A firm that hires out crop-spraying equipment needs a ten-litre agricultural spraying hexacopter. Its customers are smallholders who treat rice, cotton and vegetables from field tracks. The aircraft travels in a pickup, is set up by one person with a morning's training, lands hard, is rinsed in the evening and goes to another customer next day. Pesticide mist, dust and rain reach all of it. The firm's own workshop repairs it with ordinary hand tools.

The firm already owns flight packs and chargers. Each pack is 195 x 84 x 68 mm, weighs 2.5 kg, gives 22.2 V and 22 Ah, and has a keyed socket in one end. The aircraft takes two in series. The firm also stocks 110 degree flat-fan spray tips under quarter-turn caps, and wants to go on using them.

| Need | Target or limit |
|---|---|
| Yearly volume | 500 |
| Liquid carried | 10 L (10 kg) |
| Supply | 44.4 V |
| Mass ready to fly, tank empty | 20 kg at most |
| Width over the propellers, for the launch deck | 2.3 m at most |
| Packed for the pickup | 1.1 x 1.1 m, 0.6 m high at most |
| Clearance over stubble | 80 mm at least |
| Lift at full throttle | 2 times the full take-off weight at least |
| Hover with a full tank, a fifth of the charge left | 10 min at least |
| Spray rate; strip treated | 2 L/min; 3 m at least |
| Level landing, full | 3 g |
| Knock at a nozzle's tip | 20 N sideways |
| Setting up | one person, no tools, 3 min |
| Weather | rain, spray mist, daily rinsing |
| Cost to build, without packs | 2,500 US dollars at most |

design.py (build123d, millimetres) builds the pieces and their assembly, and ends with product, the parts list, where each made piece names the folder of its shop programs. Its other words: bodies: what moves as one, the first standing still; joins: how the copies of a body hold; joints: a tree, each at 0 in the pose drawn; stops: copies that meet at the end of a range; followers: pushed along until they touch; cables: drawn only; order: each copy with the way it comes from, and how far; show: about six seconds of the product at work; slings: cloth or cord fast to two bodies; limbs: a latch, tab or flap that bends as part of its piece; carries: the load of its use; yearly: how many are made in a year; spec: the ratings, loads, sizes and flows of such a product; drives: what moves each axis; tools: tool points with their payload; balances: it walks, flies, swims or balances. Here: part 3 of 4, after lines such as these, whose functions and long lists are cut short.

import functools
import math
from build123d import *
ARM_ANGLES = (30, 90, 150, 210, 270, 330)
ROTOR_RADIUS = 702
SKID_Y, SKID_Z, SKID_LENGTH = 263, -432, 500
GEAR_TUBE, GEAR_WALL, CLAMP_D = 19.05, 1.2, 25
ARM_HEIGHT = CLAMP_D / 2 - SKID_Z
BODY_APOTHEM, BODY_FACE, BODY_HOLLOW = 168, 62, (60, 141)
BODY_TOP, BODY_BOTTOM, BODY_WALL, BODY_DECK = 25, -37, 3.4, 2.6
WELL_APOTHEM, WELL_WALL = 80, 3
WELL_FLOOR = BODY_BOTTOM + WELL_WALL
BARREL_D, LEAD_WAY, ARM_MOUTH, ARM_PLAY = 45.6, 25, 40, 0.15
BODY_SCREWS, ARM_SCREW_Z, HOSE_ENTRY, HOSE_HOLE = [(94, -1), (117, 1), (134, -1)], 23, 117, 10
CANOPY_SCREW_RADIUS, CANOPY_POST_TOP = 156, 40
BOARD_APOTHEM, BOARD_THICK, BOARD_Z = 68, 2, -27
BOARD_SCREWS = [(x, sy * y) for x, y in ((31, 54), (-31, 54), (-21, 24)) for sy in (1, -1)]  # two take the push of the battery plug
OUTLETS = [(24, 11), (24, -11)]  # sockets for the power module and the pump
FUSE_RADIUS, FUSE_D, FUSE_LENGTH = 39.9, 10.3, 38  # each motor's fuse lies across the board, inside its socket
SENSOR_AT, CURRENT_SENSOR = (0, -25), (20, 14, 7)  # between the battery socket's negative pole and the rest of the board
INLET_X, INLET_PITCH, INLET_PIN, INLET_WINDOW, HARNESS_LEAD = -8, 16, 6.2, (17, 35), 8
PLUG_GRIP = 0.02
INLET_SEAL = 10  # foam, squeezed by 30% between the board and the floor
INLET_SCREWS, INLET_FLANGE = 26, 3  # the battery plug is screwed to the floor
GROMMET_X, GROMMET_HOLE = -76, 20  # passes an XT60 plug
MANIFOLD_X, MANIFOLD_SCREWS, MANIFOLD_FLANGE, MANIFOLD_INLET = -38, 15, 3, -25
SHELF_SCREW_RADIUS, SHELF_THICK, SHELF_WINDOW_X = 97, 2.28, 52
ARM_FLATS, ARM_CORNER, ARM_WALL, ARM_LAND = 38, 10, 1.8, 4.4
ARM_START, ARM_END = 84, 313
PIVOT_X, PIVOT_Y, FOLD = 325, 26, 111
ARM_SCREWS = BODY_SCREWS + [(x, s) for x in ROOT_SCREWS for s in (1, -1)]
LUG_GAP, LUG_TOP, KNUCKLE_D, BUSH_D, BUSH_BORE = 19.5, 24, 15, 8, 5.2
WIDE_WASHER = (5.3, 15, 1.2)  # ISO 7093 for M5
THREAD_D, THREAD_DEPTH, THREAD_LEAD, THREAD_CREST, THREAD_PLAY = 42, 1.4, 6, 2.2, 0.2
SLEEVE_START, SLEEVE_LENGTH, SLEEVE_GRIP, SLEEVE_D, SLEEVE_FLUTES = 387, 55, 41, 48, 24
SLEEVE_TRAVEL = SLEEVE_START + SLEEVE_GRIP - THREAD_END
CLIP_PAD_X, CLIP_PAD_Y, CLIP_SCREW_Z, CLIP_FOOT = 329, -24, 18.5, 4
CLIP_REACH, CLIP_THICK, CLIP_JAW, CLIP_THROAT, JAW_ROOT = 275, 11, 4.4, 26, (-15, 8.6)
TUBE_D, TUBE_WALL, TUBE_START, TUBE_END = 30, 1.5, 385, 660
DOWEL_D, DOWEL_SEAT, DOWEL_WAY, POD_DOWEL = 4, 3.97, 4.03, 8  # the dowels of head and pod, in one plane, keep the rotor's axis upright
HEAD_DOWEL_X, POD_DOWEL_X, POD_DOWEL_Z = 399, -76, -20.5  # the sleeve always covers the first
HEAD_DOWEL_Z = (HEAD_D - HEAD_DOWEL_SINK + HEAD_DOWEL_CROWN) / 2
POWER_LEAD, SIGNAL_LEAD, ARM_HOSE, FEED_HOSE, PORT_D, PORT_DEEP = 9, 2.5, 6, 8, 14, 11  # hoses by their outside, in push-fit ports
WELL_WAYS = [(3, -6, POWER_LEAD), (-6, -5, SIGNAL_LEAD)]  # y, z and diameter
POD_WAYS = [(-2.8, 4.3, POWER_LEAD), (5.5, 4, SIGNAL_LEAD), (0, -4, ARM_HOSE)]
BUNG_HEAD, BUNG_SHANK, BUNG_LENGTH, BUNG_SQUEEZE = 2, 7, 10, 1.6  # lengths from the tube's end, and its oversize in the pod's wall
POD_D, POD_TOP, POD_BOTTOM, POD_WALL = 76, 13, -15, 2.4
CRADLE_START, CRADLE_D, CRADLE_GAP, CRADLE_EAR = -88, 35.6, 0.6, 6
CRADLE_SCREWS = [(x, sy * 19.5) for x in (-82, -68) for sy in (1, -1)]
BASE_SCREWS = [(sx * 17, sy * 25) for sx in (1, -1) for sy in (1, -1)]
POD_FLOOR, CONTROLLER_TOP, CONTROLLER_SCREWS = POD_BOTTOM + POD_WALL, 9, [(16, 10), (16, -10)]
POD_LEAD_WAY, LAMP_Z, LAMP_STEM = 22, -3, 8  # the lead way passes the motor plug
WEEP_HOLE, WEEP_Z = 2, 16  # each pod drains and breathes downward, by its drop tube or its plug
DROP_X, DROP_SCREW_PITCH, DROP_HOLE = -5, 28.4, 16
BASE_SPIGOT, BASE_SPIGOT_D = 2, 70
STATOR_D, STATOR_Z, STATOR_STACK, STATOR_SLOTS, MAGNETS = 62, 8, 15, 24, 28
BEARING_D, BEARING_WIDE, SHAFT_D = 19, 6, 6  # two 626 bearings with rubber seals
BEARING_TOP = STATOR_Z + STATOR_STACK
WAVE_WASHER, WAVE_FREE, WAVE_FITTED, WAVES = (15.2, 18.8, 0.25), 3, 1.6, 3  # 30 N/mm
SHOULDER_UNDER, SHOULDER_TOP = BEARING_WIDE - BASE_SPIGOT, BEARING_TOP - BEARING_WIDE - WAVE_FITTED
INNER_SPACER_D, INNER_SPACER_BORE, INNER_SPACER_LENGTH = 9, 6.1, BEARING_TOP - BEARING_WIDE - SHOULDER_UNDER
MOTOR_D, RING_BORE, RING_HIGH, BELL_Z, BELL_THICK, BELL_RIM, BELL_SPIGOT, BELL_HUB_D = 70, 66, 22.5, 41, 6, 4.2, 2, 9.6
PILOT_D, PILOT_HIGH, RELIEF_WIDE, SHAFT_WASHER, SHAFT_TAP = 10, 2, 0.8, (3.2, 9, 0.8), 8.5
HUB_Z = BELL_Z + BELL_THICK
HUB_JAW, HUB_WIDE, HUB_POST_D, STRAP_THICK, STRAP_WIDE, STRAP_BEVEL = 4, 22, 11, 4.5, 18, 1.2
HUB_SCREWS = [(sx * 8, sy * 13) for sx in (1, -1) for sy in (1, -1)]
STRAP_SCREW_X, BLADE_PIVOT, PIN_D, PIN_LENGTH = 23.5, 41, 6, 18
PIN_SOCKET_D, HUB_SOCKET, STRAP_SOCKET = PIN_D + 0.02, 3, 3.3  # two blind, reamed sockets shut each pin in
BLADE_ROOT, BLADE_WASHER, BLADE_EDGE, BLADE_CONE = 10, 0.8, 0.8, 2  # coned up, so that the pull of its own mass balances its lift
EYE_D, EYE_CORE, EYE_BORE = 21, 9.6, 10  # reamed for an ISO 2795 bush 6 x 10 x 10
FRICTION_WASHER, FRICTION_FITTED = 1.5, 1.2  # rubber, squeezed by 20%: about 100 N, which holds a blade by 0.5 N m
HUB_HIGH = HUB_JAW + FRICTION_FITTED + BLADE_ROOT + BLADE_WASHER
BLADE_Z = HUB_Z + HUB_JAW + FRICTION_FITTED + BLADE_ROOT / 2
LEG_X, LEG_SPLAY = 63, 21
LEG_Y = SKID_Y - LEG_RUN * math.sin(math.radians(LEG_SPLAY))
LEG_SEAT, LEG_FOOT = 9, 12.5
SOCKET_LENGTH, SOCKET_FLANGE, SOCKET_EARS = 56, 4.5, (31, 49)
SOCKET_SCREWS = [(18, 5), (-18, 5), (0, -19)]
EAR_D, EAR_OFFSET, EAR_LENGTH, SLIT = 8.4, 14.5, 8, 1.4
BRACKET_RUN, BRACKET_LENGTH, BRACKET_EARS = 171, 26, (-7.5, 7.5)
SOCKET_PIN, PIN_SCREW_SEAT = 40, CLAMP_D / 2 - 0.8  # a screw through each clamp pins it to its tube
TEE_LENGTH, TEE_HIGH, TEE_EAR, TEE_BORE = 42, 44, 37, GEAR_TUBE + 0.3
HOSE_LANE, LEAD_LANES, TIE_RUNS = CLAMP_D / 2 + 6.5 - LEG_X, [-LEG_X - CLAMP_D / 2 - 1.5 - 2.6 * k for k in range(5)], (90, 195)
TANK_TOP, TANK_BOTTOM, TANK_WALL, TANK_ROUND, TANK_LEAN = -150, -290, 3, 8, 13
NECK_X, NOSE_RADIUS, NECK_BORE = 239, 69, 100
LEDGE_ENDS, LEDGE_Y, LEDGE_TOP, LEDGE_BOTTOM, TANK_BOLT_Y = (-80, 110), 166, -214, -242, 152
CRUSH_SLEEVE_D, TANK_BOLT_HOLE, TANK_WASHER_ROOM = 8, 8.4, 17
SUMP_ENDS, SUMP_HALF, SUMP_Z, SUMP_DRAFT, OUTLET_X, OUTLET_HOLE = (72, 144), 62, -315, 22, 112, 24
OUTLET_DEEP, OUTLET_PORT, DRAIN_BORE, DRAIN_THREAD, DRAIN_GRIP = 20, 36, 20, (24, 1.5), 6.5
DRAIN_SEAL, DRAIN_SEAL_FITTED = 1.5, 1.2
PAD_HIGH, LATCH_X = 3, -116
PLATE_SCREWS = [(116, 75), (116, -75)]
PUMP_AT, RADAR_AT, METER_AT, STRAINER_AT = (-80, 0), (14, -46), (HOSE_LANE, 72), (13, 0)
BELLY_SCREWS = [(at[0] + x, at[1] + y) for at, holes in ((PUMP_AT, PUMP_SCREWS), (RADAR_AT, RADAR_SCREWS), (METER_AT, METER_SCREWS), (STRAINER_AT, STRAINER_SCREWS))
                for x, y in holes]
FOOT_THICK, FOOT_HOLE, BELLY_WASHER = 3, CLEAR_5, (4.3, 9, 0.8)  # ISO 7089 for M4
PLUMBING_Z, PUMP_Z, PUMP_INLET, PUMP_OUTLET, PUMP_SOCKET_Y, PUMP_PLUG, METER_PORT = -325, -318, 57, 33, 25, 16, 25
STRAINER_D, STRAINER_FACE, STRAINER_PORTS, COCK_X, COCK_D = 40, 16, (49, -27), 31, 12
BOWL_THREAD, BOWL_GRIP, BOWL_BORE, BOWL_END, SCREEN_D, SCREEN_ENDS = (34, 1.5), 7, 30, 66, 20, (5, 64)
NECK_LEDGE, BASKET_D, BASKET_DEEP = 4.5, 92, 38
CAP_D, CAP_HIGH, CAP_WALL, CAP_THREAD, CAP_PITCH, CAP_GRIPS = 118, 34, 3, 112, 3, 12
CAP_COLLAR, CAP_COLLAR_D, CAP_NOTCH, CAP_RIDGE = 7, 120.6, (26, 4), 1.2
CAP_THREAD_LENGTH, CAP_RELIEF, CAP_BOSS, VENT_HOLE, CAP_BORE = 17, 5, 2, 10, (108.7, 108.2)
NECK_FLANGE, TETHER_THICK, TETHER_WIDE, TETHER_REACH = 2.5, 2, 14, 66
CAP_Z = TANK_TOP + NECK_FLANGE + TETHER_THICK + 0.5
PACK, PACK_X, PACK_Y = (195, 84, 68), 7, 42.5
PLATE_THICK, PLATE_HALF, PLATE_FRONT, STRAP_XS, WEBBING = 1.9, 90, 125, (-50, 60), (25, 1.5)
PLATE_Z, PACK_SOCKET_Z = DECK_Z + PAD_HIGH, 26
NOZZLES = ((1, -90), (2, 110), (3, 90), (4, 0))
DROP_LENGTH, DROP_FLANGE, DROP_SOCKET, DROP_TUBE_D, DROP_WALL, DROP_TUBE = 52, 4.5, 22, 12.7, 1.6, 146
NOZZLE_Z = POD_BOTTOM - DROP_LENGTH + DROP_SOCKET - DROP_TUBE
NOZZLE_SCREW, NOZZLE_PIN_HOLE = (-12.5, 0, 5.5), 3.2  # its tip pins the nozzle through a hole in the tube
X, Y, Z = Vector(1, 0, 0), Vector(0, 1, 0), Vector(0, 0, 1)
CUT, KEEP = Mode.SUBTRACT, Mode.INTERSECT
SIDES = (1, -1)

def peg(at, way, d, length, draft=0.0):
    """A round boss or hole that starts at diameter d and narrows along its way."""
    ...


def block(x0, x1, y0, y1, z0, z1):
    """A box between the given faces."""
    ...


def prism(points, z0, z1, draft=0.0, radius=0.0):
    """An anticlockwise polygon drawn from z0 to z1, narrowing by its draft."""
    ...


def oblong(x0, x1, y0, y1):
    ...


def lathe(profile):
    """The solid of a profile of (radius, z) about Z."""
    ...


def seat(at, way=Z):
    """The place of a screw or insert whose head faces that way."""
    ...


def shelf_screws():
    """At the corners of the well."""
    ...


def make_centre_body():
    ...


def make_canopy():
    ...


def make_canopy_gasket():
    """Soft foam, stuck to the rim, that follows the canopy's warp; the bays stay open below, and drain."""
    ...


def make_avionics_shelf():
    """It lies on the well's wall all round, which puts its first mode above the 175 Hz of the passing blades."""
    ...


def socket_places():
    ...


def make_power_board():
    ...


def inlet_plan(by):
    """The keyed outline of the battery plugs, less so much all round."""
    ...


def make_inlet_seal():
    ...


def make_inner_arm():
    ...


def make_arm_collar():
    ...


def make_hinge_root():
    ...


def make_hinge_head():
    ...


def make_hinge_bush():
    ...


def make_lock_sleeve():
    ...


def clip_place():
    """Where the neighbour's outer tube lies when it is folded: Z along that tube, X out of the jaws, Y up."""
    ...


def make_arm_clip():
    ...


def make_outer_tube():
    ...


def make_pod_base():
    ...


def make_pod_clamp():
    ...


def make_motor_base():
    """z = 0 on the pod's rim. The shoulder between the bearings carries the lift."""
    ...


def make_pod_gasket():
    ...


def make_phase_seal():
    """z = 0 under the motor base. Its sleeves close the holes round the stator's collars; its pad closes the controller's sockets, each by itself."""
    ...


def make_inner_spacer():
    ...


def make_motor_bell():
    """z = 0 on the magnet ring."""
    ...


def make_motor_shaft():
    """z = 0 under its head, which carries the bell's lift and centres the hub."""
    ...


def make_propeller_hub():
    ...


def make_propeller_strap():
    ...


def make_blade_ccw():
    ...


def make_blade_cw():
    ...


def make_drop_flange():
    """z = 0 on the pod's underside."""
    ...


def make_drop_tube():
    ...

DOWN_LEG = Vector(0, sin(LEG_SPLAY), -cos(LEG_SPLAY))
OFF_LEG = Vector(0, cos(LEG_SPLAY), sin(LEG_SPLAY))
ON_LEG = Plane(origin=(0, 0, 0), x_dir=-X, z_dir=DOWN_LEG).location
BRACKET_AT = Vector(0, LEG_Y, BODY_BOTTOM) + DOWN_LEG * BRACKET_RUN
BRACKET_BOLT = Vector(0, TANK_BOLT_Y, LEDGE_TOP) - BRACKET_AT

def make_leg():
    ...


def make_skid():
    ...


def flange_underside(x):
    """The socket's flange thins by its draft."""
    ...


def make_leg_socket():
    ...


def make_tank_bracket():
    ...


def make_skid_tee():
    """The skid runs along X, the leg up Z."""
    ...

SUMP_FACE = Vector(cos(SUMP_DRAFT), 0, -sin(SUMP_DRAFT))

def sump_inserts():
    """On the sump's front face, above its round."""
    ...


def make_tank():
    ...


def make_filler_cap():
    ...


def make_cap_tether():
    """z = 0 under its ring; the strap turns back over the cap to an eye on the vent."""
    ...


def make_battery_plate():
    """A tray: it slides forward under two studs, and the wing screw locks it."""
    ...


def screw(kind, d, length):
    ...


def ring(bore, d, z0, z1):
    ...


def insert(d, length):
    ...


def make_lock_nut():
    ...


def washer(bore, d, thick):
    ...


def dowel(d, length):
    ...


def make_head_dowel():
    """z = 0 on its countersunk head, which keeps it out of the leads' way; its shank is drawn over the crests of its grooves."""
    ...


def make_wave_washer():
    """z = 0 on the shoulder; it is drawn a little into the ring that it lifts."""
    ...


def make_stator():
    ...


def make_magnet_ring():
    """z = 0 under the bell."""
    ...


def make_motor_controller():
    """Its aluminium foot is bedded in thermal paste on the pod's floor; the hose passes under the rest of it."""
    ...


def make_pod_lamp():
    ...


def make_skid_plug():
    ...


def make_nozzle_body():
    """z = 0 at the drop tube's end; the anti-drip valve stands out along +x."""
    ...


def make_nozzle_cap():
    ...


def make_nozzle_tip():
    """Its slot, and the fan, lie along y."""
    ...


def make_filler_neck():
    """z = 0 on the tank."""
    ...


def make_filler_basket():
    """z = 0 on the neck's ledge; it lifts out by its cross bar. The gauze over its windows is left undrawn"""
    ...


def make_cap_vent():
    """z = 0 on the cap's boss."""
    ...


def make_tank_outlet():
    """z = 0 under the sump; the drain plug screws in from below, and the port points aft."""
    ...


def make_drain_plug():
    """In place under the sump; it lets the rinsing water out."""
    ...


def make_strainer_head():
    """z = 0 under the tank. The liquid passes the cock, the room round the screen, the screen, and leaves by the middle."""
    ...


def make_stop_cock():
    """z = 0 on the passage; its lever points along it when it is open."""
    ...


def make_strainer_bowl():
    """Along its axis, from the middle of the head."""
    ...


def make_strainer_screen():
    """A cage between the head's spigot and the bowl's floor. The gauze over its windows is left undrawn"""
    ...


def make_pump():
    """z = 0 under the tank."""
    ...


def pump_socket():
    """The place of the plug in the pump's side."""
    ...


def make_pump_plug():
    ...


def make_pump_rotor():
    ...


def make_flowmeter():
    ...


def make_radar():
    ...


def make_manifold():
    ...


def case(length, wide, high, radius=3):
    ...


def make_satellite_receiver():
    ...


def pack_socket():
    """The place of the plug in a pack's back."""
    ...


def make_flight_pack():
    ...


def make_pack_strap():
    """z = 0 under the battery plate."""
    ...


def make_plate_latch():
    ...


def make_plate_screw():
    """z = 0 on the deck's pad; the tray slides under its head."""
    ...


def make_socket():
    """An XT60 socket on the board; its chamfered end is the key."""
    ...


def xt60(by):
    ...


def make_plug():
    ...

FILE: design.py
def make_branch_fuse():
    """z = 0 on the board; it stands on its two solder tags."""
    with BuildPart() as fuse:
        add(peg((0, -FUSE_LENGTH / 2, FUSE_D / 2 + 0.5), Y, FUSE_D, FUSE_LENGTH))
        add([block(-3, 3, s * 12, s * 18, 0, 5) for s in SIDES])
    return fuse.part


def make_motor_plug():
    """An XT60 plug with a low angled hood, from which the lead runs straight into its arm. It passes a 21 mm ring, and so all the way from the pod."""
    with BuildPart() as plug:
        add(block(-4, 10, -8, 8, 14, 24))
        fillet(plug.edges().filter_by(Axis.X).group_by(Axis.Z)[-1], 5)
        add(prism(xt60(0.8 - PLUG_GRIP), 7, 14))
    return plug.part


def make_battery_socket():
    """z = 0 under the board; it reaches down through the body's floor."""
    with BuildPart() as socket:
        add(prism(inlet_plan(0.5), 0, -18))
        add(prism(inlet_plan(2), -6, -18), mode=CUT)
    return socket.part


def make_pack_plug():
    with BuildPart() as plug:
        add([prism(inlet_plan(2 - PLUG_GRIP), -6, -18), prism(inlet_plan(0), -18, -34)])
        add([peg((0, s * INLET_PITCH / 2, -6), -Z, HARNESS_LEAD + 0.1, 28) for s in SIDES], mode=CUT)  # each lead is soldered to a contact in here
    return plug.part


def make_battery_plug():
    """The same plug, with a hood that reaches round its socket to the body's floor."""
    floor = BODY_BOTTOM - BOARD_Z
    with BuildPart() as plug:
        with BuildSketch(Plane.XY.offset(floor)):
            SlotCenterToCenter(2 * INLET_SCREWS, 9, rotation=90)
            with Locations([(0, s * INLET_SCREWS) for s in SIDES]):
                Circle(1.6, mode=CUT)
        extrude(amount=-INLET_FLANGE)
        add(prism(oblong(-10, 10, -19, 19), floor, -21, 0, 3))
        add(prism(inlet_plan(0.2), floor, -21), mode=CUT)
        add([prism(inlet_plan(0), -18, -21), make_pack_plug()])
        add([peg((0, s * INLET_PITCH / 2, -6), -Z, HARNESS_LEAD + 0.1, 28) for s in SIDES], mode=CUT)
    return plug.part


def make_cable_tie():
    """Round a leg, with the hose on one side of it and the leads on the other."""
    with BuildPart() as tie:
        for band, mode in ((1, Mode.ADD), (0, CUT)):
            with BuildSketch() as loop:
                for x, d in ((0, GEAR_TUBE), (-LEG_X - HOSE_LANE, FEED_HOSE + 0.4), (-LEG_X - LEAD_LANES[-1], 4)):
                    with Locations((x, 0)):
                        Circle(d / 2 + band)
                make_hull()
            extrude(loop.sketch, amount=4.8, mode=mode)
    return tie.part


def grommet(hole, wall, ways=()):
    """Closed, but for a tight way (x, y, diameter) round each lead."""
    r = hole / 2
    with BuildPart() as piece:
        add(lathe([(0, -1.5), (r + 2, -1.5), (r + 2, 0), (r, 0), (r, wall), (r + 1, wall), (r, wall + 1.5), (0, wall + 1.5)]))
        for x, y, d in ways:
            add(peg((x, y, -2), Z, d, wall + 4), mode=CUT)
    return piece.part


def tube_bung(ways):
    """From the outer tube's end, which traps its head, through the pod's wall: it shuts the pod, and takes the pull off the leads."""
    head, r, nose = TUBE_D / 2 - 0.2, (POD_LEAD_WAY + BUNG_SQUEEZE) / 2, POD_LEAD_WAY / 2 - 0.4
    with BuildPart() as bung:
        add(lathe([(0, 0), (head, 0), (head, BUNG_HEAD), (r, BUNG_HEAD), (r, BUNG_SHANK), (nose, BUNG_SHANK + 1), (nose, BUNG_LENGTH), (0, BUNG_LENGTH)]))
        add([peg((x, y, 0), Z, d, BUNG_LENGTH) for x, y, d in ways], mode=CUT)
    return bung.part


def belly_ways():
    """Flowmeter, radar, the pump's two leads and its signal, in two rows."""
    return [(2.2 * (2 - lane), (-1) ** lane * 2, 2 if lane in (2, 3) else SIGNAL_LEAD) for lane in range(len(LEAD_LANES))]


# ---------------------------------------------------------------- Places

CENTRE = Pos(0, 0, ARM_HEIGHT)
ARMS = [CENTRE * Rot(0, 0, a) for a in ARM_ANGLES]
PODS = [arm * Pos(ROTOR_RADIUS, 0, 0) for arm in ARMS]
MOTORS = [pod * Pos(0, 0, POD_TOP) for pod in PODS]
ROTORS = [pod * Rot(0, 0, 90) for pod in PODS]
BLADES = [[rotor * Rot(0, 0, a) * Pos(BLADE_PIVOT, 0, 0) for a in (0, 180)] for rotor in ROTORS]
DROPS = [PODS[k] * Pos(DROP_X, 0, 0) for k, _ in NOZZLES]
NOZZLE_PLACES = [drop * Pos(0, 0, NOZZLE_Z) * Rot(0, 0, a) for drop, (_, a) in zip(DROPS, NOZZLES)]
# Whichever way its valve faces, each tip is turned in its cap until its fan lies across the track.
TIP_PLACES = [place * Rot(0, 0, -ARM_ANGLES[k] - a) for place, (k, a) in zip(NOZZLE_PLACES, NOZZLES)]
NOZZLE_OF = {k: n for n, (k, _) in enumerate(NOZZLES)}
DRY_OF = {k: n for n, k in enumerate(k for k in range(6) if k not in NOZZLE_OF)}
GEAR_SIDES = [CENTRE, CENTRE * Rot(0, 0, 180)]
LEGS = [side * Pos(s * LEG_X, 0, 0) for side in GEAR_SIDES for s in SIDES]
SOCKETS = [leg * Pos(0, LEG_Y, BODY_BOTTOM) for leg in LEGS]
BRACKETS = [leg * Pos(BRACKET_AT) for leg in LEGS]
SKIDS = [side * Pos(0, SKID_Y, SKID_Z) for side in GEAR_SIDES]
TEES = [leg * Pos(0, SKID_Y, SKID_Z) * Rot(LEG_SPLAY, 0, 0) for leg in LEGS]
BOARD_TOP, SHELF_TOP = BOARD_Z + BOARD_THICK, BODY_TOP + SHELF_THICK
XT60S = [CENTRE * Pos(0, 0, BOARD_TOP) * place for place in socket_places()]
CAP = CENTRE * Pos(NECK_X, 0, CAP_Z)
BOWL = CENTRE * seat((*STRAINER_AT, PLUMBING_Z), Y)
COCK = CENTRE * Pos(*STRAINER_AT, PLUMBING_Z) * Pos(COCK_X, 0, 0)
PACKS = [CENTRE * Pos(PACK_X, s * PACK_Y, PLATE_Z + PLATE_THICK) for s in SIDES]
# Avionics: place on the shelf and size
CONTROLLER, DAMPER = (72, 48, 17), 6
POWER_MODULE_Y, RADIO_Y, HUB_X, SATELLITE_X = 50, -52, -121, 129
POWER_MODULE, RADIO, BUS_HUB = (53, 34, 14), (52, 38, 13), (36, 50, 13)

if __name__ == "__main__":
    arm_screw, tank_screw, clamp_screw = screw("ISO7380", 4, 8), screw("ISO7380", 4, 10), screw("TAPPING", 3.5, 16)
    cap_screw, hub_screw, small_screw = screw("ISO4762", 3, 8), screw("ISO4762", 3, 10), screw("TAPPING", 2.9, 9.5)
    canopy_insert, tank_insert, bracket_insert, wide_washer = insert(3, 6), insert(4, 8), insert(5, 8), washer(*WIDE_WASHER)
    inner_arm, collar, root, head, bush = make_inner_arm(), make_arm_collar(), make_hinge_root(), make_hinge_head(), make_hinge_bush()
    sleeve, clip, outer_tube, nut = make_lock_sleeve(), make_arm_clip(), make_outer_tube(), make_lock_nut()
    hose_grommet, blind_grommet = grommet(HOSE_HOLE, ARM_LAND, [(0, 0, ARM_HOSE + 0.6)]), grommet(HOSE_HOLE, ARM_LAND)
    pod_plug, pod_gasket, phase_seal = grommet(DROP_HOLE, POD_WALL, [(0, 0, WEEP_HOLE)]), make_pod_gasket(), make_phase_seal()
    well_grommet, wet_bung, dry_bung = grommet(LEAD_WAY, ARM_START - WELL_APOTHEM, WELL_WAYS), tube_bung(POD_WAYS), tube_bung(POD_WAYS[:2])
    head_dowel, pod_dowel = make_head_dowel(), dowel(DOWEL_D, POD_DOWEL)
    pod_base, pod_clamp, lamp, controller = make_pod_base(), make_pod_clamp(), make_pod_lamp(), make_motor_controller()
    motor_base, stator, wave_washer, magnet_ring = make_motor_base(), make_stator(), make_wave_washer(), make_magnet_ring()
    bell, shaft, inner_spacer, shaft_washer = make_motor_bell(), make_motor_shaft(), make_inner_spacer(), washer(*SHAFT_WASHER)
    inner_ring, outer_ring = ring(SHAFT_D, 10.2, 0, BEARING_WIDE), ring(10.3, BEARING_D, 0, BEARING_WIDE)
    hub, strap, pin = make_propeller_hub(), make_propeller_strap(), dowel(PIN_D, PIN_LENGTH)
    blade_bush = ring(PIN_D + 0.04, EYE_BORE + 0.03, -BLADE_ROOT / 2, BLADE_ROOT / 2)
    friction_washer, thrust_washer = ring(PIN_D + 0.4, 12, 0, FRICTION_WASHER), ring(PIN_D + 0.2, 20, 0, BLADE_WASHER)
    blade_ccw, blade_cw = make_blade_ccw(), make_blade_cw()
    drop_flange, drop_tube, nozzle_body, nozzle_cap = make_drop_flange(), make_drop_tube(), make_nozzle_body(), make_nozzle_cap()
    leg_socket, leg, bracket, tee, skid, skid_plug = make_leg_socket(), make_leg(), make_tank_bracket(), make_skid_tee(), make_skid(), make_skid_plug()
    pack, pack_strap, socket, plug = make_flight_pack(), make_pack_strap(), make_socket(), make_plug()
    branch_fuse = make_branch_fuse()
    pack_plug, motor_plug, cable_tie, nozzle_tip = make_pack_plug(), make_motor_plug(), make_cable_tie(), make_nozzle_tip()
    crush_sleeve, plate_screw, belly_washer = ring(5.3, CRUSH_SLEEVE_D, LEDGE_BOTTOM, LEDGE_TOP), make_plate_screw(), washer(*BELLY_WASHER)
    upper_z, lower_z = BEARING_TOP - BEARING_WIDE, -BASE_SPIGOT
    hub_top, bung_place = HUB_Z + HUB_HIGH, Plane.YZ.offset(TUBE_END).location

    assembly = Compound(children=[
        CENTRE * make_centre_body(),  # Centre body-1
        CENTRE * Pos(0, 0, BODY_TOP) * make_canopy_gasket(),  # Canopy gasket-1
        CENTRE * make_canopy(),  # Canopy-1
        *[arm * Pos(CANOPY_SCREW_RADIUS, 0, CANOPY_POST_TOP) * canopy_insert for arm in ARMS],  # Canopy insert
        *[arm * Pos(CANOPY_SCREW_RADIUS, 0, CANOPY_POST_TOP + 2) * cap_screw for arm in ARMS],  # Canopy screw

        *[arm * inner_arm for arm in ARMS],  # Inner arm
        *[arm * Pos(BODY_APOTHEM, 0, 0) * Plane.YZ.location * collar for arm in ARMS],  # Arm collar
        *[arm * seat((x, 0, s * ARM_SCREW_Z), Z * s) * arm_screw for arm in ARMS for x, s in ARM_SCREWS],  # Arm screw
        *[ARMS[k] * Pos(HOSE_ENTRY, 0, -ARM_FLATS / 2) * hose_grommet for k in NOZZLE_OF],  # Hose grommet
        *[ARMS[k] * Pos(HOSE_ENTRY, 0, -ARM_FLATS / 2) * blind_grommet for k in DRY_OF],  # Blind grommet
        *[arm * Plane.YZ.offset(WELL_APOTHEM).location * well_grommet for arm in ARMS],  # Well grommet
        *[arm * root for arm in ARMS],  # Hinge root
        *[arm * head for arm in ARMS],  # Hinge head
        *[arm * Pos(PIVOT_X, PIVOT_Y, 0) * bush for arm in ARMS],  # Hinge bush
        *[arm * seat((PIVOT_X, PIVOT_Y, s * LUG_TOP), Z * s) * wide_washer for arm in ARMS for s in SIDES],  # Hinge washer
        *[arm * Pos(PIVOT_X, PIVOT_Y, LUG_TOP + WIDE_WASHER[2]) * screw("ISO7380", 5, 60) for arm in ARMS],  # Hinge bolt
        *[arm * seat((PIVOT_X, PIVOT_Y, -LUG_TOP - WIDE_WASHER[2]), -Z) * nut for arm in ARMS],  # Hinge nut
        *[arm * Pos(SLEEVE_START, 0, 0) * Plane.YZ.location * sleeve for arm in ARMS],  # Lock sleeve
        *[arm * clip_place().location * clip for arm in ARMS],  # Arm clip
        *[arm * seat((CLIP_PAD_X, CLIP_PAD_Y - CLIP_FOOT, s * CLIP_SCREW_Z), -Y) * clamp_screw for arm in ARMS for s in SIDES],  # Clip screw
        *[arm * outer_tube for arm in ARMS],  # Outer tube
        *[arm * seat((HEAD_DOWEL_X, 0, s * HEAD_DOWEL_Z), Z * s) * head_dowel for arm in ARMS for s in SIDES],  # Head dowel
        *[ARMS[k] * bung_place * wet_bung for k in NOZZLE_OF],  # Tube bung
        *[ARMS[k] * bung_place * dry_bung for k in DRY_OF],  # Front tube bung

        *[pod * pod_base for pod in PODS],  # Pod base
        *[pod * Pos(POD_DOWEL_X, 0, POD_DOWEL_Z) * pod_dowel for pod in PODS],  # Pod dowel
        *[PODS[k] * Pos(DROP_X, 0, POD_BOTTOM) * pod_plug for k in DRY_OF],  # Pod plug
        *[pod * pod_clamp for pod in PODS],  # Pod clamp
        *[pod * Pos(x, y, CRADLE_GAP + CRADLE_EAR) * screw("ISO4762", 3, 12) for pod in PODS for x, y in CRADLE_SCREWS],  # Pod clamp screw
        *[pod * lamp for pod in PODS],  # Pod lamp
        *[pod * controller for pod in PODS],  # Motor controller
        *[motor * pod_gasket for motor in MOTORS],  # Pod gasket
        *[motor * motor_base for motor in MOTORS],  # Motor base
        *[motor * Pos(0, 0, -BASE_SPIGOT) * phase_seal for motor in MOTORS],  # Phase seal
        *[motor * seat((x, y, -BASE_SPIGOT - 3), -Z) * cap_screw for motor in MOTORS for x, y in BASE_SCREWS],  # Motor screw
        *[pod * seat((x, y, POD_BOTTOM), -Z) * screw("ISO7380", 3, 8) for pod in PODS for x, y in CONTROLLER_SCREWS],  # Controller screw
        *[motor * Pos(0, 0, STATOR_Z) * stator for motor in MOTORS],  # Stator
        *[motor * Pos(0, 0, z) * outer_ring for motor in MOTORS for z in (upper_z, lower_z)],  # Bearing outer ring
        *[motor * Pos(0, 0, z) * inner_ring for motor in MOTORS for z in (upper_z, lower_z)],  # Bearing inner ring
        *[motor * Pos(0, 0, SHOULDER_TOP) * wave_washer for motor in MOTORS],  # Wave washer
        *[rotor * Pos(0, 0, BELL_Z) * magnet_ring for rotor in ROTORS],  # Magnet ring
        *[rotor * Pos(0, 0, BELL_Z) * bell for rotor in ROTORS],  # Motor bell
        *[rotor * Pos(0, 0, HUB_Z) * shaft for rotor in ROTORS],  # Motor shaft
        *[motor * Pos(0, 0, upper_z - INNER_SPACER_LENGTH) * inner_spacer for motor in MOTORS],  # Inner spacer
        *[motor * seat((0, 0, lower_z), -Z) * shaft_washer for motor in MOTORS],  # Shaft washer
        *[motor * seat((0, 0, lower_z - SHAFT_WASHER[2]), -Z) * screw("ISO7380", 3, 8) for motor in MOTORS],  # Shaft screw

        *[rotor * Pos(0, 0, HUB_Z) * hub for rotor in ROTORS],  # Propeller hub
        *[rotor * Pos(x, y, HUB_Z + HUB_JAW) * hub_screw for rotor in ROTORS for x, y in HUB_SCREWS],  # Hub screw
        *[place * Pos(0, 0, HUB_Z + HUB_JAW - HUB_SOCKET) * pin for pair in BLADES for place in pair],  # Blade pin
        *[place * Pos(0, 0, HUB_Z + HUB_JAW) * friction_washer for pair in BLADES for place in pair],  # Friction washer
        *[place * Pos(0, 0, hub_top - BLADE_WASHER) * thrust_washer for pair in BLADES for place in pair],  # Thrust washer
        *[place * Pos(0, 0, BLADE_Z) * blade_ccw for pair in BLADES[0::2] for place in pair],  # Blade CCW
        *[place * Pos(0, 0, BLADE_Z) * blade_cw for pair in BLADES[1::2] for place in pair],  # Blade CW
        *[place * Pos(0, 0, BLADE_Z) * blade_bush for pair in BLADES for place in pair],  # Blade bush
        *[rotor * Pos(0, 0, hub_top) * strap for rotor in ROTORS],  # Propeller strap
        *[rotor * Pos(s * STRAP_SCREW_X, 0, hub_top + STRAP_THICK) * screw("ISO7380", 5, 14) for rotor in ROTORS for s in SIDES],  # Strap screw

        *[drop * Pos(0, 0, POD_BOTTOM) * drop_flange for drop in DROPS],  # Drop flange
        *[drop * seat((0, s * DROP_SCREW_PITCH / 2, POD_BOTTOM - DROP_FLANGE), -Z) * hub_screw for drop in DROPS for s in SIDES],  # Drop screw
        *[place * drop_tube for place in NOZZLE_PLACES],  # Drop tube
        *[place * nozzle_body for place in NOZZLE_PLACES],  # Nozzle body
        *[place * seat(NOZZLE_SCREW, -X) * cap_screw for place in NOZZLE_PLACES],  # Nozzle screw
        *[place * nozzle_cap for place in NOZZLE_PLACES],  # Nozzle cap
        *[place * nozzle_tip for place in TIP_PLACES],  # Nozzle tip

        *[place * leg_socket for place in SOCKETS],  # Leg socket
        *[place * seat((x, y, flange_underside(max(abs(x) - 4, 0))), -Z) * screw("TAPPING", 4.2, 19) for place in SOCKETS for x, y in SOCKET_SCREWS],  # Socket screw
        *[place * ON_LEG * Pos(0, 0, LEG_SEAT) * leg for place in SOCKETS],  # Leg
        *[place * seat(DOWN_LEG * s + OFF_LEG * EAR_OFFSET + X * EAR_LENGTH, X) * clamp_screw for place in SOCKETS for s in SOCKET_EARS],  # Socket clamp screw
        *[place * seat(DOWN_LEG * run + X * PIN_SCREW_SEAT, X) * small_screw for place in SOCKETS for run in (SOCKET_PIN, BRACKET_RUN)],  # Leg screw
        *[place * bracket for place in BRACKETS],  # Tank bracket
        *[place * seat(DOWN_LEG * s + OFF_LEG * EAR_OFFSET + X * EAR_LENGTH, X) * clamp_screw for place in BRACKETS for s in BRACKET_EARS],  # Bracket clamp screw
        *[place * seat(BRACKET_BOLT, -Z) * bracket_insert for place in BRACKETS],  # Bracket insert
        *[place * tee for place in TEES],  # Skid tee
        *[place * seat((s * EAR_OFFSET, EAR_LENGTH, TEE_EAR), Y) * clamp_screw for place in TEES for s in SIDES],  # Tee clamp screw
        *[place * seat((0, -PIN_SCREW_SEAT, 0), -Y) * small_screw for place in TEES],  # Skid screw
        *[place * Rot(LEG_SPLAY - 90, 0, 0) * skid for place in SKIDS],  # Skid
        *[place * seat((s * SKID_LENGTH / 2, 0, 0), X * s) * skid_plug for place in SKIDS for s in SIDES],  # Skid plug

        CENTRE * make_tank(),  # Tank-1
        *[place * Pos(0, TANK_BOLT_Y, 0) * crush_sleeve for place in LEGS],  # Crush sleeve
        *[place * seat((0, TANK_BOLT_Y, LEDGE_BOTTOM), -Z) * wide_washer for place in LEGS],  # Tank washer
        *[place * seat((0, TANK_BOLT_Y, LEDGE_BOTTOM - WIDE_WASHER[2]), -Z) * screw("ISO4762", 5, 35) for place in LEGS],  # Tank bolt
        *[CENTRE * Pos(x, y, PLATE_Z) * tank_insert for x, y in [(LATCH_X, 0), *PLATE_SCREWS]],  # Deck insert
        *[CENTRE * seat((x, y, TANK_BOTTOM), -Z) * tank_insert for x, y in BELLY_SCREWS],  # Belly insert
        *[CENTRE * seat(at, SUMP_FACE) * tank_insert for at in sump_inserts()],  # Sump insert
        *[CENTRE * seat((x, y, TANK_BOTTOM - FOOT_THICK), -Z) * belly_washer for x, y in BELLY_SCREWS],  # Belly washer
        *[CENTRE * seat((x, y, TANK_BOTTOM - FOOT_THICK - BELLY_WASHER[2]), -Z) * tank_screw for x, y in BELLY_SCREWS],  # Belly screw
        CENTRE * Pos(NECK_X, 0, TANK_TOP) * make_filler_neck(),  # Filler neck-1
        CENTRE * Pos(NECK_X, 0, TANK_TOP + NECK_LEDGE) * make_filler_basket(),  # Filler basket-1
        CENTRE * Pos(NECK_X, 0, TANK_TOP + NECK_FLANGE) * make_cap_tether(),  # Cap tether-1
        CAP * make_filler_cap(),  # Filler cap-1
        CAP * Pos(0, 0, CAP_HIGH - CAP_WALL - 2) * ring(96, 108.5, 0, 2),  # Cap seal-1
        CAP * Pos(0, 0, CAP_HIGH + CAP_BOSS) * make_cap_vent(),  # Cap vent-1
        CENTRE * Pos(OUTLET_X, 0, SUMP_Z) * make_tank_outlet(),  # Tank outlet-1
        CENTRE * Pos(OUTLET_X, 0, SUMP_Z) * make_drain_plug(),  # Drain plug-1
        CENTRE * Pos(OUTLET_X, 0, SUMP_Z - OUTLET_DEEP - DRAIN_SEAL_FITTED) * ring(DRAIN_THREAD[0], 30, 0, DRAIN_SEAL),  # Drain seal-1
        CENTRE * Pos(*STRAINER_AT, TANK_BOTTOM) * make_strainer_head(),  # Strainer head-1
        COCK * make_stop_cock(),  # Stop cock-1
        BOWL * make_strainer_screen(),  # Strainer screen-1
        BOWL * make_strainer_bowl(),  # Strainer bowl-1
        BOWL * Pos(0, 0, STRAINER_FACE + DRAIN_SEAL_FITTED - DRAIN_SEAL) * ring(BOWL_THREAD[0], STRAINER_D, 0, DRAIN_SEAL),  # Strainer seal-1
        CENTRE * Pos(*METER_AT, TANK_BOTTOM) * make_flowmeter(),  # Flowmeter-1
        CENTRE * Pos(*PUMP_AT, TANK_BOTTOM) * make_pump(),  # Pump-1

        CENTRE * Pos(*PUMP_AT, PUMP_Z) * make_pump_rotor(),  # Pump rotor-1
        CENTRE * Pos(*PUMP_AT, TANK_BOTTOM) * pump_socket() * make_pump_plug(),  # Pump plug-1
        CENTRE * Pos(*RADAR_AT, TANK_BOTTOM) * make_radar(),  # Terrain radar-1
        CENTRE * Pos(MANIFOLD_X, 0, BODY_BOTTOM) * make_manifold(),  # Manifold-1
        *[CENTRE * seat((MANIFOLD_X, s * MANIFOLD_SCREWS, BODY_BOTTOM - MANIFOLD_FLANGE), -Z) * small_screw for s in SIDES],  # Manifold screw
        *[SOCKETS[1] * ON_LEG * Pos(0, 0, run) * cable_tie for run in TIE_RUNS],  # Cable tie

        CENTRE * Pos(0, 0, PLATE_Z) * make_battery_plate(),  # Battery plate-1
        *[CENTRE * Pos(x, y, PLATE_Z) * plate_screw for x, y in PLATE_SCREWS],  # Plate screw
        CENTRE * Pos(LATCH_X, 0, PLATE_Z + PLATE_THICK) * make_plate_latch(),  # Plate latch-1
        *[place * pack for place in PACKS],  # Flight pack
        *[place * pack_socket() * pack_plug for place in PACKS],  # Pack plug
        *[CENTRE * Pos(x, 0, PLATE_Z) * pack_strap for x in STRAP_XS],  # Pack strap
        CENTRE * Pos(0, 0, BOARD_Z) * make_power_board(),  # Power board-1
        *[CENTRE * Pos(x, y, BOARD_TOP) * small_screw for x, y in BOARD_SCREWS],  # Board screw
        *[place * socket for place in XT60S],  # Power socket
        *[CENTRE * Pos(0, 0, BOARD_TOP) * Rot(0, 0, a) * Pos(FUSE_RADIUS, 0, 0) * branch_fuse for a in ARM_ANGLES],  # Branch fuse
        CENTRE * Pos(*SENSOR_AT, BOARD_TOP) * case(*CURRENT_SENSOR),  # Current sensor-1
        *[place * motor_plug for place in XT60S[:6]],  # Motor plug
        *[place * plug for place in XT60S[6:]],  # Power plug
        CENTRE * Pos(INLET_X, 0, BOARD_Z) * make_battery_socket(),  # Battery socket-1
        CENTRE * Pos(INLET_X, 0, BOARD_Z) * make_battery_plug(),  # Battery plug-1
        *[CENTRE * seat((INLET_X, s * INLET_SCREWS, BODY_BOTTOM - INLET_FLANGE), -Z) * small_screw for s in SIDES],  # Inlet screw
        CENTRE * Pos(INLET_X, 0, (WELL_FLOOR + BOARD_Z - INLET_SEAL) / 2) * make_inlet_seal(),  # Inlet seal-1
        CENTRE * Pos(GROMMET_X, 0, BODY_BOTTOM) * grommet(GROMMET_HOLE, WELL_WALL, belly_ways()),  # Grommet-1
        CENTRE * Pos(0, 0, BODY_TOP) * make_avionics_shelf(),  # Avionics shelf-1
        *[CENTRE * Pos(x, y, SHELF_TOP) * screw("TAPPING", 3.5, 13) for x, y in shelf_screws()],  # Shelf screw
        CENTRE * Pos(0, 0, SHELF_TOP) * case(60, 40, DAMPER),  # Damping pad-1
        CENTRE * Pos(0, 0, SHELF_TOP + DAMPER) * case(*CONTROLLER),  # Flight controller-1
        CENTRE * Pos(0, POWER_MODULE_Y, SHELF_TOP) * case(*POWER_MODULE),  # Power module-1
        CENTRE * Pos(0, RADIO_Y, SHELF_TOP) * case(*RADIO),  # Radio receiver-1
        CENTRE * Pos(HUB_X, 0, SHELF_TOP) * case(*BUS_HUB),  # Bus hub-1
        CENTRE * Pos(SATELLITE_X, 0, SHELF_TOP) * make_satellite_receiver(),  # Satellite receiver-1
    ])


# ---------------------------------------------------------------- The product

def made(folder, material, finish, **more):
    return {"folder": folder, "material": material, "finish": finish, **more}


def bought(name, finish=None, grams=None, material=None, **more):
    return {"bought": name, **{key: value for key, value in (("finish", finish), ("grams", grams), ("material", material)) if value}, **more}


def thread(male, d, pitch, z0, z1, x=0, y=0):
    return {"male": male, "d": d, "pitch": pitch, "from": [x, y, z0], "to": [x, y, z1]}


def copies(name, count, k=0):
    """The k-th lot of that many copies."""
    return [f"{name}-{k * count + i + 1}" for i in range(count)]


def one(name, k):
    return f"{name}-{k + 1}"


def spot(place, *point):
    return [round(v, 3) for v in (place * Pos(*point)).position]


def way(place, direction):
    return [round(v, 5) for v in (place * Pos(*direction)).position - place.position]


def blades(k):
    return copies("Blade CW" if k % 2 else "Blade CCW", 2, k // 2)


NYLON, BLACK, BLACK_METAL, ANODISED = "PA6-GF30", "#2b2b2d plastic", "#2b2b2d paint", "#2b2b2d anodised"
MOTOR = "frameless brushless outrunner motor 6215, 24 slots, 28 magnets, 150 rpm/V, 48 V 2400 W, with three 3.5 mm bullet pins"
PUMP = "brushless motor with diaphragm pump head, 4 bar bypass valve, 8 mm push-fit ports and driver, 48 V 60 W, 5 L/min"
STRAINER = "line strainer head with quarter-turn stop cock and 8 mm push-fit ports"
PIECES = {
    "Centre body": made("centre_body", NYLON, BLACK),
    "Canopy": made("canopy", "ASA", "white plastic"),
    "Canopy gasket": made("canopy_gasket", "foam", "black rubber"),
    "Inlet seal": made("inlet_seal", "foam", "black rubber"),
    "Inner arm": made("inner_arm", "aluminium 6063-T6", "#38383a anodised"),
    "Arm collar": made("arm_collar", "rubber EPDM", "black rubber"),
    "Hinge root": made("hinge_root", NYLON, BLACK),
    "Hinge head": made("hinge_head", NYLON, BLACK),
    "Hinge bush": made("hinge_bush", "brass C360", "brass"),
    "Lock sleeve": made("lock_sleeve", NYLON, BLACK),
    "Arm clip": made("arm_clip", "PA6", BLACK),
    "Pod base": made("pod_base", "aluminium A380", BLACK_METAL),
    "Pod clamp": made("pod_clamp", "aluminium A380", BLACK_METAL),
    "Motor base": made("motor_base", "aluminium 6061-T6", ANODISED),
    "Pod gasket": made("pod_gasket", "rubber EPDM", "black rubber"),
    "Phase seal": made("phase_seal", "rubber EPDM", "black rubber"),
    "Inner spacer": made("inner_spacer", "aluminium 6061-T6", "aluminium"),
    "Motor bell": made("motor_bell", "aluminium 6061-T6", ANODISED),
    "Motor shaft": made("motor_shaft", "stainless steel 420", "stainless steel"),
    "Propeller hub": made("propeller_hub", "aluminium 6061-T6", ANODISED),
    "Propeller strap": made("propeller_strap", "aluminium 6061-T6", ANODISED),
    "Blade CCW": made("blade_ccw", NYLON, "#353537 plastic"),
    "Blade CW": made("blade_cw", NYLON, "#353537 plastic"),
    "Drop flange": made("drop_flange", NYLON, BLACK),
    "Drop tube": made("drop_tube", "aluminium 6061-T6", ANODISED),
    "Leg socket": made("leg_socket", NYLON, BLACK),
    "Leg": made("leg", "aluminium 6061-T6", "#414143 anodised"),
    "Tank bracket": made("tank_bracket", NYLON, BLACK),
    "Skid tee": made("skid_tee", NYLON, BLACK),
    "Skid": made("skid", "aluminium 6061-T6", "#414143 anodised"),
    "Tank": made("tank", "HDPE", "#d6d6d6 plastic"),
    "Filler cap": made("filler_cap", "PP", BLACK, threads=[thread(False, CAP_THREAD, CAP_PITCH, CAP_COLLAR - 2, CAP_COLLAR + CAP_THREAD_LENGTH)]),
    "Cap tether": made("cap_tether", "rubber EPDM", "black rubber"),
    "Battery plate": made("battery_plate", "aluminium 5052-H32", "aluminium"),
    "Avionics shelf": made("avionics_shelf", "aluminium 5052-H32", ANODISED),
    "Power board": made("power_board", "FR4", "black plastic"),

    "Outer tube": bought("roll-wrapped carbon fibre tube 30 x 27, cut to 275 and reamed for its dowels", "#4a4a4c plastic", 58, "carbon fibre"),
    "Stator": bought(MOTOR, "copper", 190, "electrical steel M270-35A"),
    "Magnet ring": bought(MOTOR, BLACK_METAL, 105, "steel"),
    "Motor controller": bought("potted field-oriented motor controller on an aluminium foot, 52.2 V 80 A, limited to 50 A and 5670 rpm", "black plastic", 60,
                               threads=[thread(False, 3, 0.5, POD_FLOOR, POD_FLOOR + 7, x, y) for x, y in CONTROLLER_SCREWS]),
    "Pod lamp": bought("LED position lamp 5 V 1 W, smoked lens", "#333336 plastic", 4, "PC"),
    "Bearing outer ring": bought("BEARING 626"),
    "Bearing inner ring": bought("BEARING 626"),
    "Wave washer": bought(f"wave spring washer for a 19 mm bearing, 15.2 x 18.8 x 0.25, free height {WAVE_FREE}, 30 N/mm", "stainless steel", 0.2, "stainless spring steel 301",
                          flexible=True),
    "Shaft washer": bought("wide washer ISO 7093 M3, 3.2 x 9 x 0.8", "stainless steel", 0.3, "stainless steel 304"),
    "Blade pin": bought("hardened and ground dowel pin ISO 8734 C 6 x 18", "stainless steel", 4, "stainless steel 420"),
    "Blade bush": bought("sintered bronze bush ISO 2795 6 x 10 x 10", "bronze", 3.4, "sintered bronze"),
    "Head dowel": bought("grooved pin with countersunk head ISO 8747 3 x 5", "stainless steel", 0.4, "stainless steel 303"),
    "Pod dowel": bought("ISO2338 4x8", "stainless steel"),
    **{name: bought("wide washer ISO 7093 M5, 5.3 x 15 x 1.2", finish, 1.5, "stainless steel 304") for name, finish in (("Hinge washer", "blackened steel"), ("Tank washer", "stainless steel"))},
    "Crush sleeve": bought("spacer sleeve 5.3 x 8 x 28", "stainless steel", 6, "stainless steel 304"),
    "Friction washer": bought("EPDM rubber washer 6.4 x 12 x 1.5, 60 Shore A", "black rubber", 0.2, "rubber EPDM"),
    "Thrust washer": bought("nylon washer 6.2 x 20 x 0.8", "black plastic", 0.3, "PA6"),
    "Nozzle body": bought("nozzle body with diaphragm anti-drip valve, socket for 12.7 tube, push-in port for 6 hose", BLACK, 26, "acetal (POM)",
                          threads=[{"male": False, "d": 3, "pitch": 0.5, "from": list(NOZZLE_SCREW), "to": [-DROP_TUBE_D / 2 - 0.1, *NOZZLE_SCREW[1:]]}]),
    "Nozzle cap": bought("quarter-turn nozzle cap with a round seat for its tip", "#7d7d4b plastic", 5, "acetal (POM)"),
    "Nozzle tip": bought("flat-fan spray tip 110-015", "#7d7d4b plastic", 2, "acetal (POM)"),
    "Skid plug": bought("rubber tube end plug 19", "black rubber", 2, "rubber EPDM"),
    "Filler neck": bought("spin-weld tank neck M112 x 3", "#d6d6d6 plastic", 60, "HDPE", threads=[thread(True, CAP_THREAD, CAP_PITCH, NECK_FLANGE, CAP_Z - TANK_TOP + CAP_COLLAR + 16)]),
    "Filler basket": bought("tank filler basket for a 100 mm neck, 50 mesh", "white plastic", 22, "PP"),
    "Cap seal": bought("flat seal 108.5 x 96 x 2", "black rubber", 6, "rubber EPDM"),
    "Cap vent": bought("rubber press-in tank breather with slit valve", "black rubber", 3, "rubber EPDM"),
    "Tank outlet": bought("spin-weld tank outlet with M24 x 1.5 drain and 8 mm push-fit port", BLACK, 24, "HDPE",
                          threads=[thread(False, *DRAIN_THREAD, -OUTLET_DEEP, DRAIN_GRIP - OUTLET_DEEP)]),
    "Drain plug": bought("knurled drain plug M24 x 1.5", BLACK, 6, "PP",
                         threads=[thread(True, *DRAIN_THREAD, -OUTLET_DEEP - DRAIN_SEAL_FITTED, DRAIN_GRIP - OUTLET_DEEP - 0.7)]),
    "Drain seal": bought("flat seal 30 x 24 x 1.5", "black rubber", 0.5, "rubber EPDM"),
    "Strainer head": bought(STRAINER, BLACK, 42, "PP",
                            threads=[{"male": False, "d": BOWL_THREAD[0], "pitch": BOWL_THREAD[1], "from": [0, STRAINER_FACE, PLUMBING_Z - TANK_BOTTOM],
                                      "to": [0, SCREEN_ENDS[0], PLUMBING_Z - TANK_BOTTOM]}]),
    "Stop cock": bought(STRAINER, BLACK, 3, "PP"),
    "Strainer bowl": bought("line strainer bowl M34 x 1.5", BLACK, 15, "PP", threads=[thread(True, *BOWL_THREAD, STRAINER_FACE - BOWL_GRIP, STRAINER_FACE + DRAIN_SEAL_FITTED)]),
    "Strainer screen": bought("strainer screen 20 x 59, 100 mesh stainless gauze", "stainless steel", 5, "stainless steel 304"),
    "Strainer seal": bought("flat seal 40 x 34 x 1.5", "black rubber", 0.6, "rubber EPDM"),
    "Pump plug": bought("sealed keyed plug, five poles, 60 V 5 A", "black plastic", 4),
    "Flowmeter": bought("turbine flowmeter 0.2 to 6 L/min with 8 mm push-fit ports, 5 V", "black plastic", 45),
    "Pump": bought(PUMP, "black plastic", 300),
    "Pump rotor": bought(PUMP, "steel", 88),
    "Terrain radar": bought("terrain radar 24 GHz, 12 V 2 W", "black plastic", 75),
    "Manifold": bought("push-fit manifold, 8 mm to 4 x 6 mm", "black plastic", 18, "acetal (POM)"),
    "Plate latch": bought("wing screw M4 x 9", BLACK, 5, "stainless steel 304", threads=[thread(True, 4, 0.7, 0, -9)]),
    "Plate screw": bought("low-head shoulder screw M4 x 7, shoulder 6 x 2.4, head 16", "stainless steel", 5, "stainless steel 304", threads=[thread(True, 4, 0.7, 0, -7)]),
    "Flight pack": bought("lithium flight battery 6S 22.2 V 22 Ah with fuse, protection board, thermistor and keyed socket", "#bdbdbd plastic", 2500),
    "Pack strap": bought("hook-and-loop webbing strap 25 mm", "#9a9a9a plastic", 18, "fabric"),
    "Power socket": bought("XT60 socket, board mounting, 60 A", "yellow plastic", 4),
    "Branch fuse": bought("sand-filled ceramic fuse 10 x 38 with solder tags, 50 A, breaks 10 kA at 125 V DC", "white plastic", 9),
    "Current sensor": bought("Hall-effect current sensor, board mounting, 5 V, 150 A, 300 A peak", "black plastic", 5),
    "Power plug": bought("XT60 plug, 60 A", "yellow plastic", 4),
    "Motor plug": bought("XT60 plug with low angled hood, 60 A", "yellow plastic", 6),
    "Battery socket": bought("keyed two-pole anti-spark socket, board mounting, 150 A, 300 A peak", "yellow plastic", 20),
    "Battery plug": bought("keyed two-pole plug with screw-down hood, 150 A, 300 A peak", "black plastic", 30),
    "Pack plug": bought("keyed two-pole anti-spark plug, 150 A, 300 A peak", "black plastic", 24),
    "Cable tie": bought("nylon cable tie 4.8 x 160", "black plastic", 1, "PA6"),
    **{name: bought(kind, "black rubber", grams, "rubber EPDM") for name, kind, grams in (
        ("Grommet", "split rubber grommet 20, five ways", 2), ("Well grommet", "split rubber grommet 25, two ways", 4),
        ("Hose grommet", "rubber grommet 10 for 6 hose", 0.5), ("Blind grommet", "blind rubber grommet 10", 0.7), ("Pod plug", "rubber drain grommet 16", 1.5),
        ("Tube bung", "split rubber cable seal 22 with head, three ways", 4), ("Front tube bung", "split rubber cable seal 22 with head, two ways", 5))},
    "Damping pad": bought("self-adhesive silicone gel damping mount 60 x 40 x 6, 25 Hz under 90 g", "grey plastic", 10, "silicone"),
    "Flight controller": bought("flight controller with gyroscopes, accelerometers and barometer, 5 V 3 W", BLACK_METAL, 87),
    "Power module": bought("power module 52 V to 5 V 3 A and 12 V 2 A, with fuse", BLACK_METAL, 41),
    "Radio receiver": bought("radio receiver 2.4 GHz, 12 channels, 5 V 1 W", "#45454d plastic", 20),
    "Bus hub": bought("CAN bus hub 12 V", BLACK_METAL, 30),
    "Satellite receiver": bought("satellite receiver with compass, 5 V 0.5 W", "white plastic", 45),

    # Screws into metal take thread locker; those into plastic form their own thread, and take none.
    "Canopy insert": bought("INSERT M3x6"), "Bracket insert": bought("INSERT M5x8"),
    "Deck insert": bought("INSERT M4x8"), "Belly insert": bought("INSERT M4x8"), "Sump insert": bought("INSERT M4x8"),
    "Canopy screw": bought("ISO4762 M3x8", "stainless steel"), "Motor screw": bought("ISO4762 M3x8", "stainless steel"),
    "Controller screw": bought("ISO7380 M3x8", "stainless steel"), "Shaft screw": bought("ISO7380 M3x8", "stainless steel"),
    "Nozzle screw": bought("ISO4762 M3x8", "stainless steel"),
    "Drop screw": bought("ISO4762 M3x10", "stainless steel"), "Hub screw": bought("ISO4762 M3x10", "blackened steel"),
    "Pod clamp screw": bought("ISO4762 M3x12", "blackened steel"), "Strap screw": bought("ISO7380 M5x14", "stainless steel"),
    "Arm screw": bought("ISO7380 M4x8", "blackened steel"), "Hinge bolt": bought("ISO7380 M5x60", "blackened steel"),
    "Hinge nut": bought("ISO7040 M5", "stainless steel"), "Tank bolt": bought("ISO4762 M5x35", "stainless steel"),
    "Belly screw": bought("ISO7380 M4x10", "stainless steel"), "Socket screw": bought("TAPPING 4.2x19", "stainless steel"),
    "Shelf screw": bought("TAPPING 3.5x13", "stainless steel"), "Belly washer": bought("ISO7089 M4", "stainless steel"),
    **{name: bought("TAPPING 3.5x16", "blackened steel") for name in ("Clip screw", "Socket clamp screw", "Bracket clamp screw", "Tee clamp screw")},
    **{name: bought("TAPPING 2.9x9.5", "stainless steel") for name in ("Skid screw", "Manifold screw", "Board screw", "Inlet screw")},
    "Leg screw": bought("TAPPING 2.9x9.5", "blackened steel"),
}

BLADE_FOLD = (-113.3, 114)  # a blade that turns anticlockwise meets the bell one way and the hub's post the other
SLEEVE_TURNS = 360 * SLEEVE_TRAVEL / THREAD_LEAD
BODIES, JOINS, JOINTS, STOPS, DRIVES, LIMBS, FOLLOWERS = {"frame": ["Centre body-1"]}, [], [], [], [], [], []

for k, (arm_place, rotor_place) in enumerate(zip(ARMS, ROTORS)):
    n, following = k + 1, (k + 1) % 6
    outer_rings, inner_rings = copies("Bearing outer ring", 2, k), copies("Bearing inner ring", 2, k)
    BODIES[f"arm {n}"] = [one(name, k) for name in ("Hinge head", "Outer tube", "Pod base", "Pod dowel", "Pod clamp", "Pod lamp", "Motor controller",
                                                    "Pod gasket", "Motor base", "Phase seal", "Stator", "Wave washer")]
    BODIES[f"arm {n}"] += outer_rings + copies("Head dowel", 2, k) + copies("Pod clamp screw", 4, k) + copies("Motor screw", 4, k) + copies("Controller screw", 2, k)
    BODIES[f"sleeve {n}"] = [one("Lock sleeve", k)]
    BODIES[f"rotor {n}"] = [one(name, k) for name in ("Motor bell", "Magnet ring", "Motor shaft", "Inner spacer", "Shaft washer", "Shaft screw", "Propeller hub", "Propeller strap")]
    BODIES[f"rotor {n}"] += inner_rings + copies("Hub screw", 4, k) + copies("Blade pin", 2, k) + [copy for name in ("Friction washer", "Thrust washer", "Strap screw") for copy in copies(name, 2, k)]
    JOINS += [[one(a, k), one(b, k), how] for a, b, how in (
        ("Arm collar", "Inner arm", "press"), ("Outer tube", "Hinge head", "glue"), ("Phase seal", "Motor base", "press"), ("Pod dowel", "Pod base", "press"),
        ("Pod clamp", "Outer tube", "clamp"), ("Pod base", "Outer tube", "clamp"), ("Pod lamp", "Pod base", "glue"),
        ("Stator", "Motor base", "glue"), ("Magnet ring", "Motor bell", "press"), ("Motor shaft", "Motor bell", "press"))]
    JOINS.append([one("Well grommet", k), "Centre body-1", "snap"])
    JOINS.append([one("Canopy insert", k), "Centre body-1", "press"])  # knurled, and melted in
    JOINS += [[outer_rings[1], one("Motor base", k), "glue"], *([copy, one("Hinge head", k), "press"] for copy in copies("Head dowel", 2, k))]
    if k in NOZZLE_OF:
        flange, drop, valve, cap, tip, entry, bung = (one(name, NOZZLE_OF[k]) for name in ("Drop flange", "Drop tube", "Nozzle body", "Nozzle cap", "Nozzle tip", "Hose grommet", "Tube bung"))
        BODIES[f"arm {n}"] += [flange, drop, valve, cap, tip, bung, one("Nozzle screw", NOZZLE_OF[k]), *copies("Drop screw", 2, NOZZLE_OF[k])]
        JOINS += [[drop, flange, "glue"], [cap, valve, "press"], [tip, cap, "press"]]  # the cap is a bayonet, which presses the tip on a seal
    else:
        blank, entry, bung = (one(name, DRY_OF[k]) for name in ("Pod plug", "Blind grommet", "Front tube bung"))
        BODIES[f"arm {n}"] += [blank, bung]
        JOINS.append([blank, one("Pod base", k), "snap"])
    JOINS += [[entry, one("Inner arm", k), "snap"], [bung, one("Pod base", k), "press"]]
    # An arm goes home into the next arm's clip once that arm has been swung aside.
    JOINTS.append({"name": f"fold {n}", "type": "hinge", "on": "frame", "moves": f"arm {n}", "at": spot(arm_place, PIVOT_X, PIVOT_Y, 0), "axis": [0, 0, 1],
                   "range": [0, FOLD], "after": {f"fold {following + 1}": 70}})
    STOPS += [{"joint": f"fold {n}", "at": 0, "between": [one("Hinge head", k), one("Hinge root", k)]},
              {"joint": f"fold {n}", "at": FOLD, "between": [one("Outer tube", k), one("Arm clip", following)]}]
    clip_at = arm_place * clip_place().location
    for s, jaw in zip(SIDES, (f"upper jaw {n}", f"lower jaw {n}")):
        LIMBS.append({"name": jaw, "of": one("Arm clip", k), "box": [[-18.2, min(s * JAW_ROOT[1] + s * 0.2, s * 24), -7], [18, max(s * JAW_ROOT[1] + s * 0.2, s * 24), 7]],
                      "at": spot(clip_at, JAW_ROOT[0], s * JAW_ROOT[1], 0), "axis": way(clip_at, Z * s), "range": [0, 7]})
        FOLLOWERS.append({"joint": jaw, "between": [one("Arm clip", k), one("Outer tube", (k - 1) % 6)], "toward": -1})
    # The sleeve is set by hand on a thread that locks itself; run off it, it stays captive on the tube
    JOINTS.append({"name": f"lock {n}", "type": "screw", "on": f"arm {n}", "moves": f"sleeve {n}", "at": spot(arm_place, SLEEVE_START, 0, 0),
                   "axis": way(arm_place, -X), "pitch": THREAD_LEAD, "range": [0, SLEEVE_TURNS], "comes_out": True})
    STOPS.append({"joint": f"lock {n}", "at": SLEEVE_TURNS, "between": [one("Lock sleeve", k), one("Hinge head", k)]})
    JOINTS.append({"name": f"rotor {n}", "type": "hinge", "on": f"arm {n}", "moves": f"rotor {n}", "at": spot(rotor_place, 0, 0, BELL_Z), "axis": [0, 0, 1]})
    # 150 rpm/V gives 0.064 N m/A: 31 A in the windings for good, and 50 A for 30 seconds. Unloaded it would make 6660 rpm on 44.4 V;
    # the controller holds it to 50 A and 5670 rpm.
    # These blades lift a sixth of 27.6 kg at 3400 rpm and 1.35 N m; 3.2 N m brings them to 5240 rpm and 2.4 times that lift.
    DRIVES.append({"joint": f"rotor {n}", "by": [one("Stator", k), one("Magnet ring", k)], "rated": 2.0, "peak": 3.2, "speed": 5670 * 6})
    for i, (blade, place) in enumerate(zip(blades(k), BLADES[k])):
        name, hand = f"blade {n}{'ab'[i]}", -1 if k % 2 else 1
        BODIES[name] = [blade, copies("Blade bush", 2, k)[i]]
        JOINS.append([*BODIES[name][::-1], "press"])
        JOINTS.append({"name": name, "type": "hinge", "on": f"rotor {n}", "moves": name, "at": spot(place, 0, 0, BLADE_Z), "axis": [0, 0, hand],
                       "range": list(BLADE_FOLD), "holds_by": [copies("Friction washer", 2, k)[i], blade]})
        STOPS += [{"joint": name, "at": at, "between": [blade, one(other, k)]} for at, other in zip(BLADE_FOLD, ("Motor bell", "Propeller hub"))]

BODIES["cap"], BODIES["pump rotor"], BODIES["cock"] = ["Filler cap-1", "Cap seal-1", "Cap vent-1"], ["Pump rotor-1"], ["Stop cock-1"]
JOINTS += [{"name": "cap", "type": "screw", "on": "frame", "moves": "cap", "at": spot(CAP, 0, 0, 0), "axis": [0, 0, 1], "pitch": CAP_PITCH, "range": [0, 2160], "comes_out": True},
           {"name": "pump", "type": "hinge", "on": "frame", "moves": "pump rotor", "at": spot(CENTRE, *PUMP_AT, PUMP_Z), "axis": [1, 0, 0]},
           {"name": "cock", "type": "hinge", "on": "frame", "moves": "cock", "at": spot(COCK, 0, 0, 0), "axis": [0, 0, -1], "range": [0, 90],
            "holds_by": ["Stop cock-1", "Strainer head-1"]}]  # by the grip of its own seals
STOPS += [{"joint": "cap", "at": 0, "between": ["Cap seal-1", "Filler neck-1"]}, *({"joint": "cock", "at": at, "between": ["Stop cock-1", "Strainer head-1"]} for at in (0, 90))]
DRIVES.append({"joint": "pump", "by": ["Pump-1", "Pump rotor-1"], "rated": 0.15, "peak": 0.3, "speed": 3500 * 6})
for k in range(4):
    JOINS += [[one(name, k), one("Leg", k), "clamp"] for name in ("Leg socket", "Tank bracket", "Skid tee")]
    JOINS.append([one("Skid plug", k), one("Skid", k // 2), "press"])
    JOINS.append([one("Bracket insert", k), one("Tank bracket", k), "press"])  # knurled, and melted in
JOINS += [[copy, "Tank-1", "press"] for copy in copies("Deck insert", 3) + copies("Belly insert", len(BELLY_SCREWS)) + copies("Sump insert", 2)]  # knurled, and moulded in
JOINS += [["Filler neck-1", "Tank-1", "weld"], ["Tank outlet-1", "Tank-1", "weld"], ["Cap vent-1", "Filler cap-1", "snap"], ["Cap seal-1", "Filler cap-1", "press"],
          ["Cap tether-1", "Filler neck-1", "press"], ["Filler basket-1", "Filler neck-1", "rests"], ["Grommet-1", "Centre body-1", "snap"], ["Canopy gasket-1", "Centre body-1", "glue"]]
JOINS += [[copy, "Power board-1", "solder"] for copy in ["Battery socket-1", "Current sensor-1", *copies("Branch fuse", 6), *copies("Power socket", len(XT60S))]]
BOARD_PLUGS = copies("Motor plug", 6) + copies("Power plug", len(OUTLETS))
# Plugs hold by their sprung contacts, and come off by hand
JOINS += [["Battery plug-1", "Battery socket-1", "press"], *([one("Pack plug", k), one("Flight pack", k), "press"] for k in range(2)),
          *([copy, one("Power socket", k), "press"] for k, copy in enumerate(BOARD_PLUGS)), ["Pump plug-1", "Pump-1", "press"]]
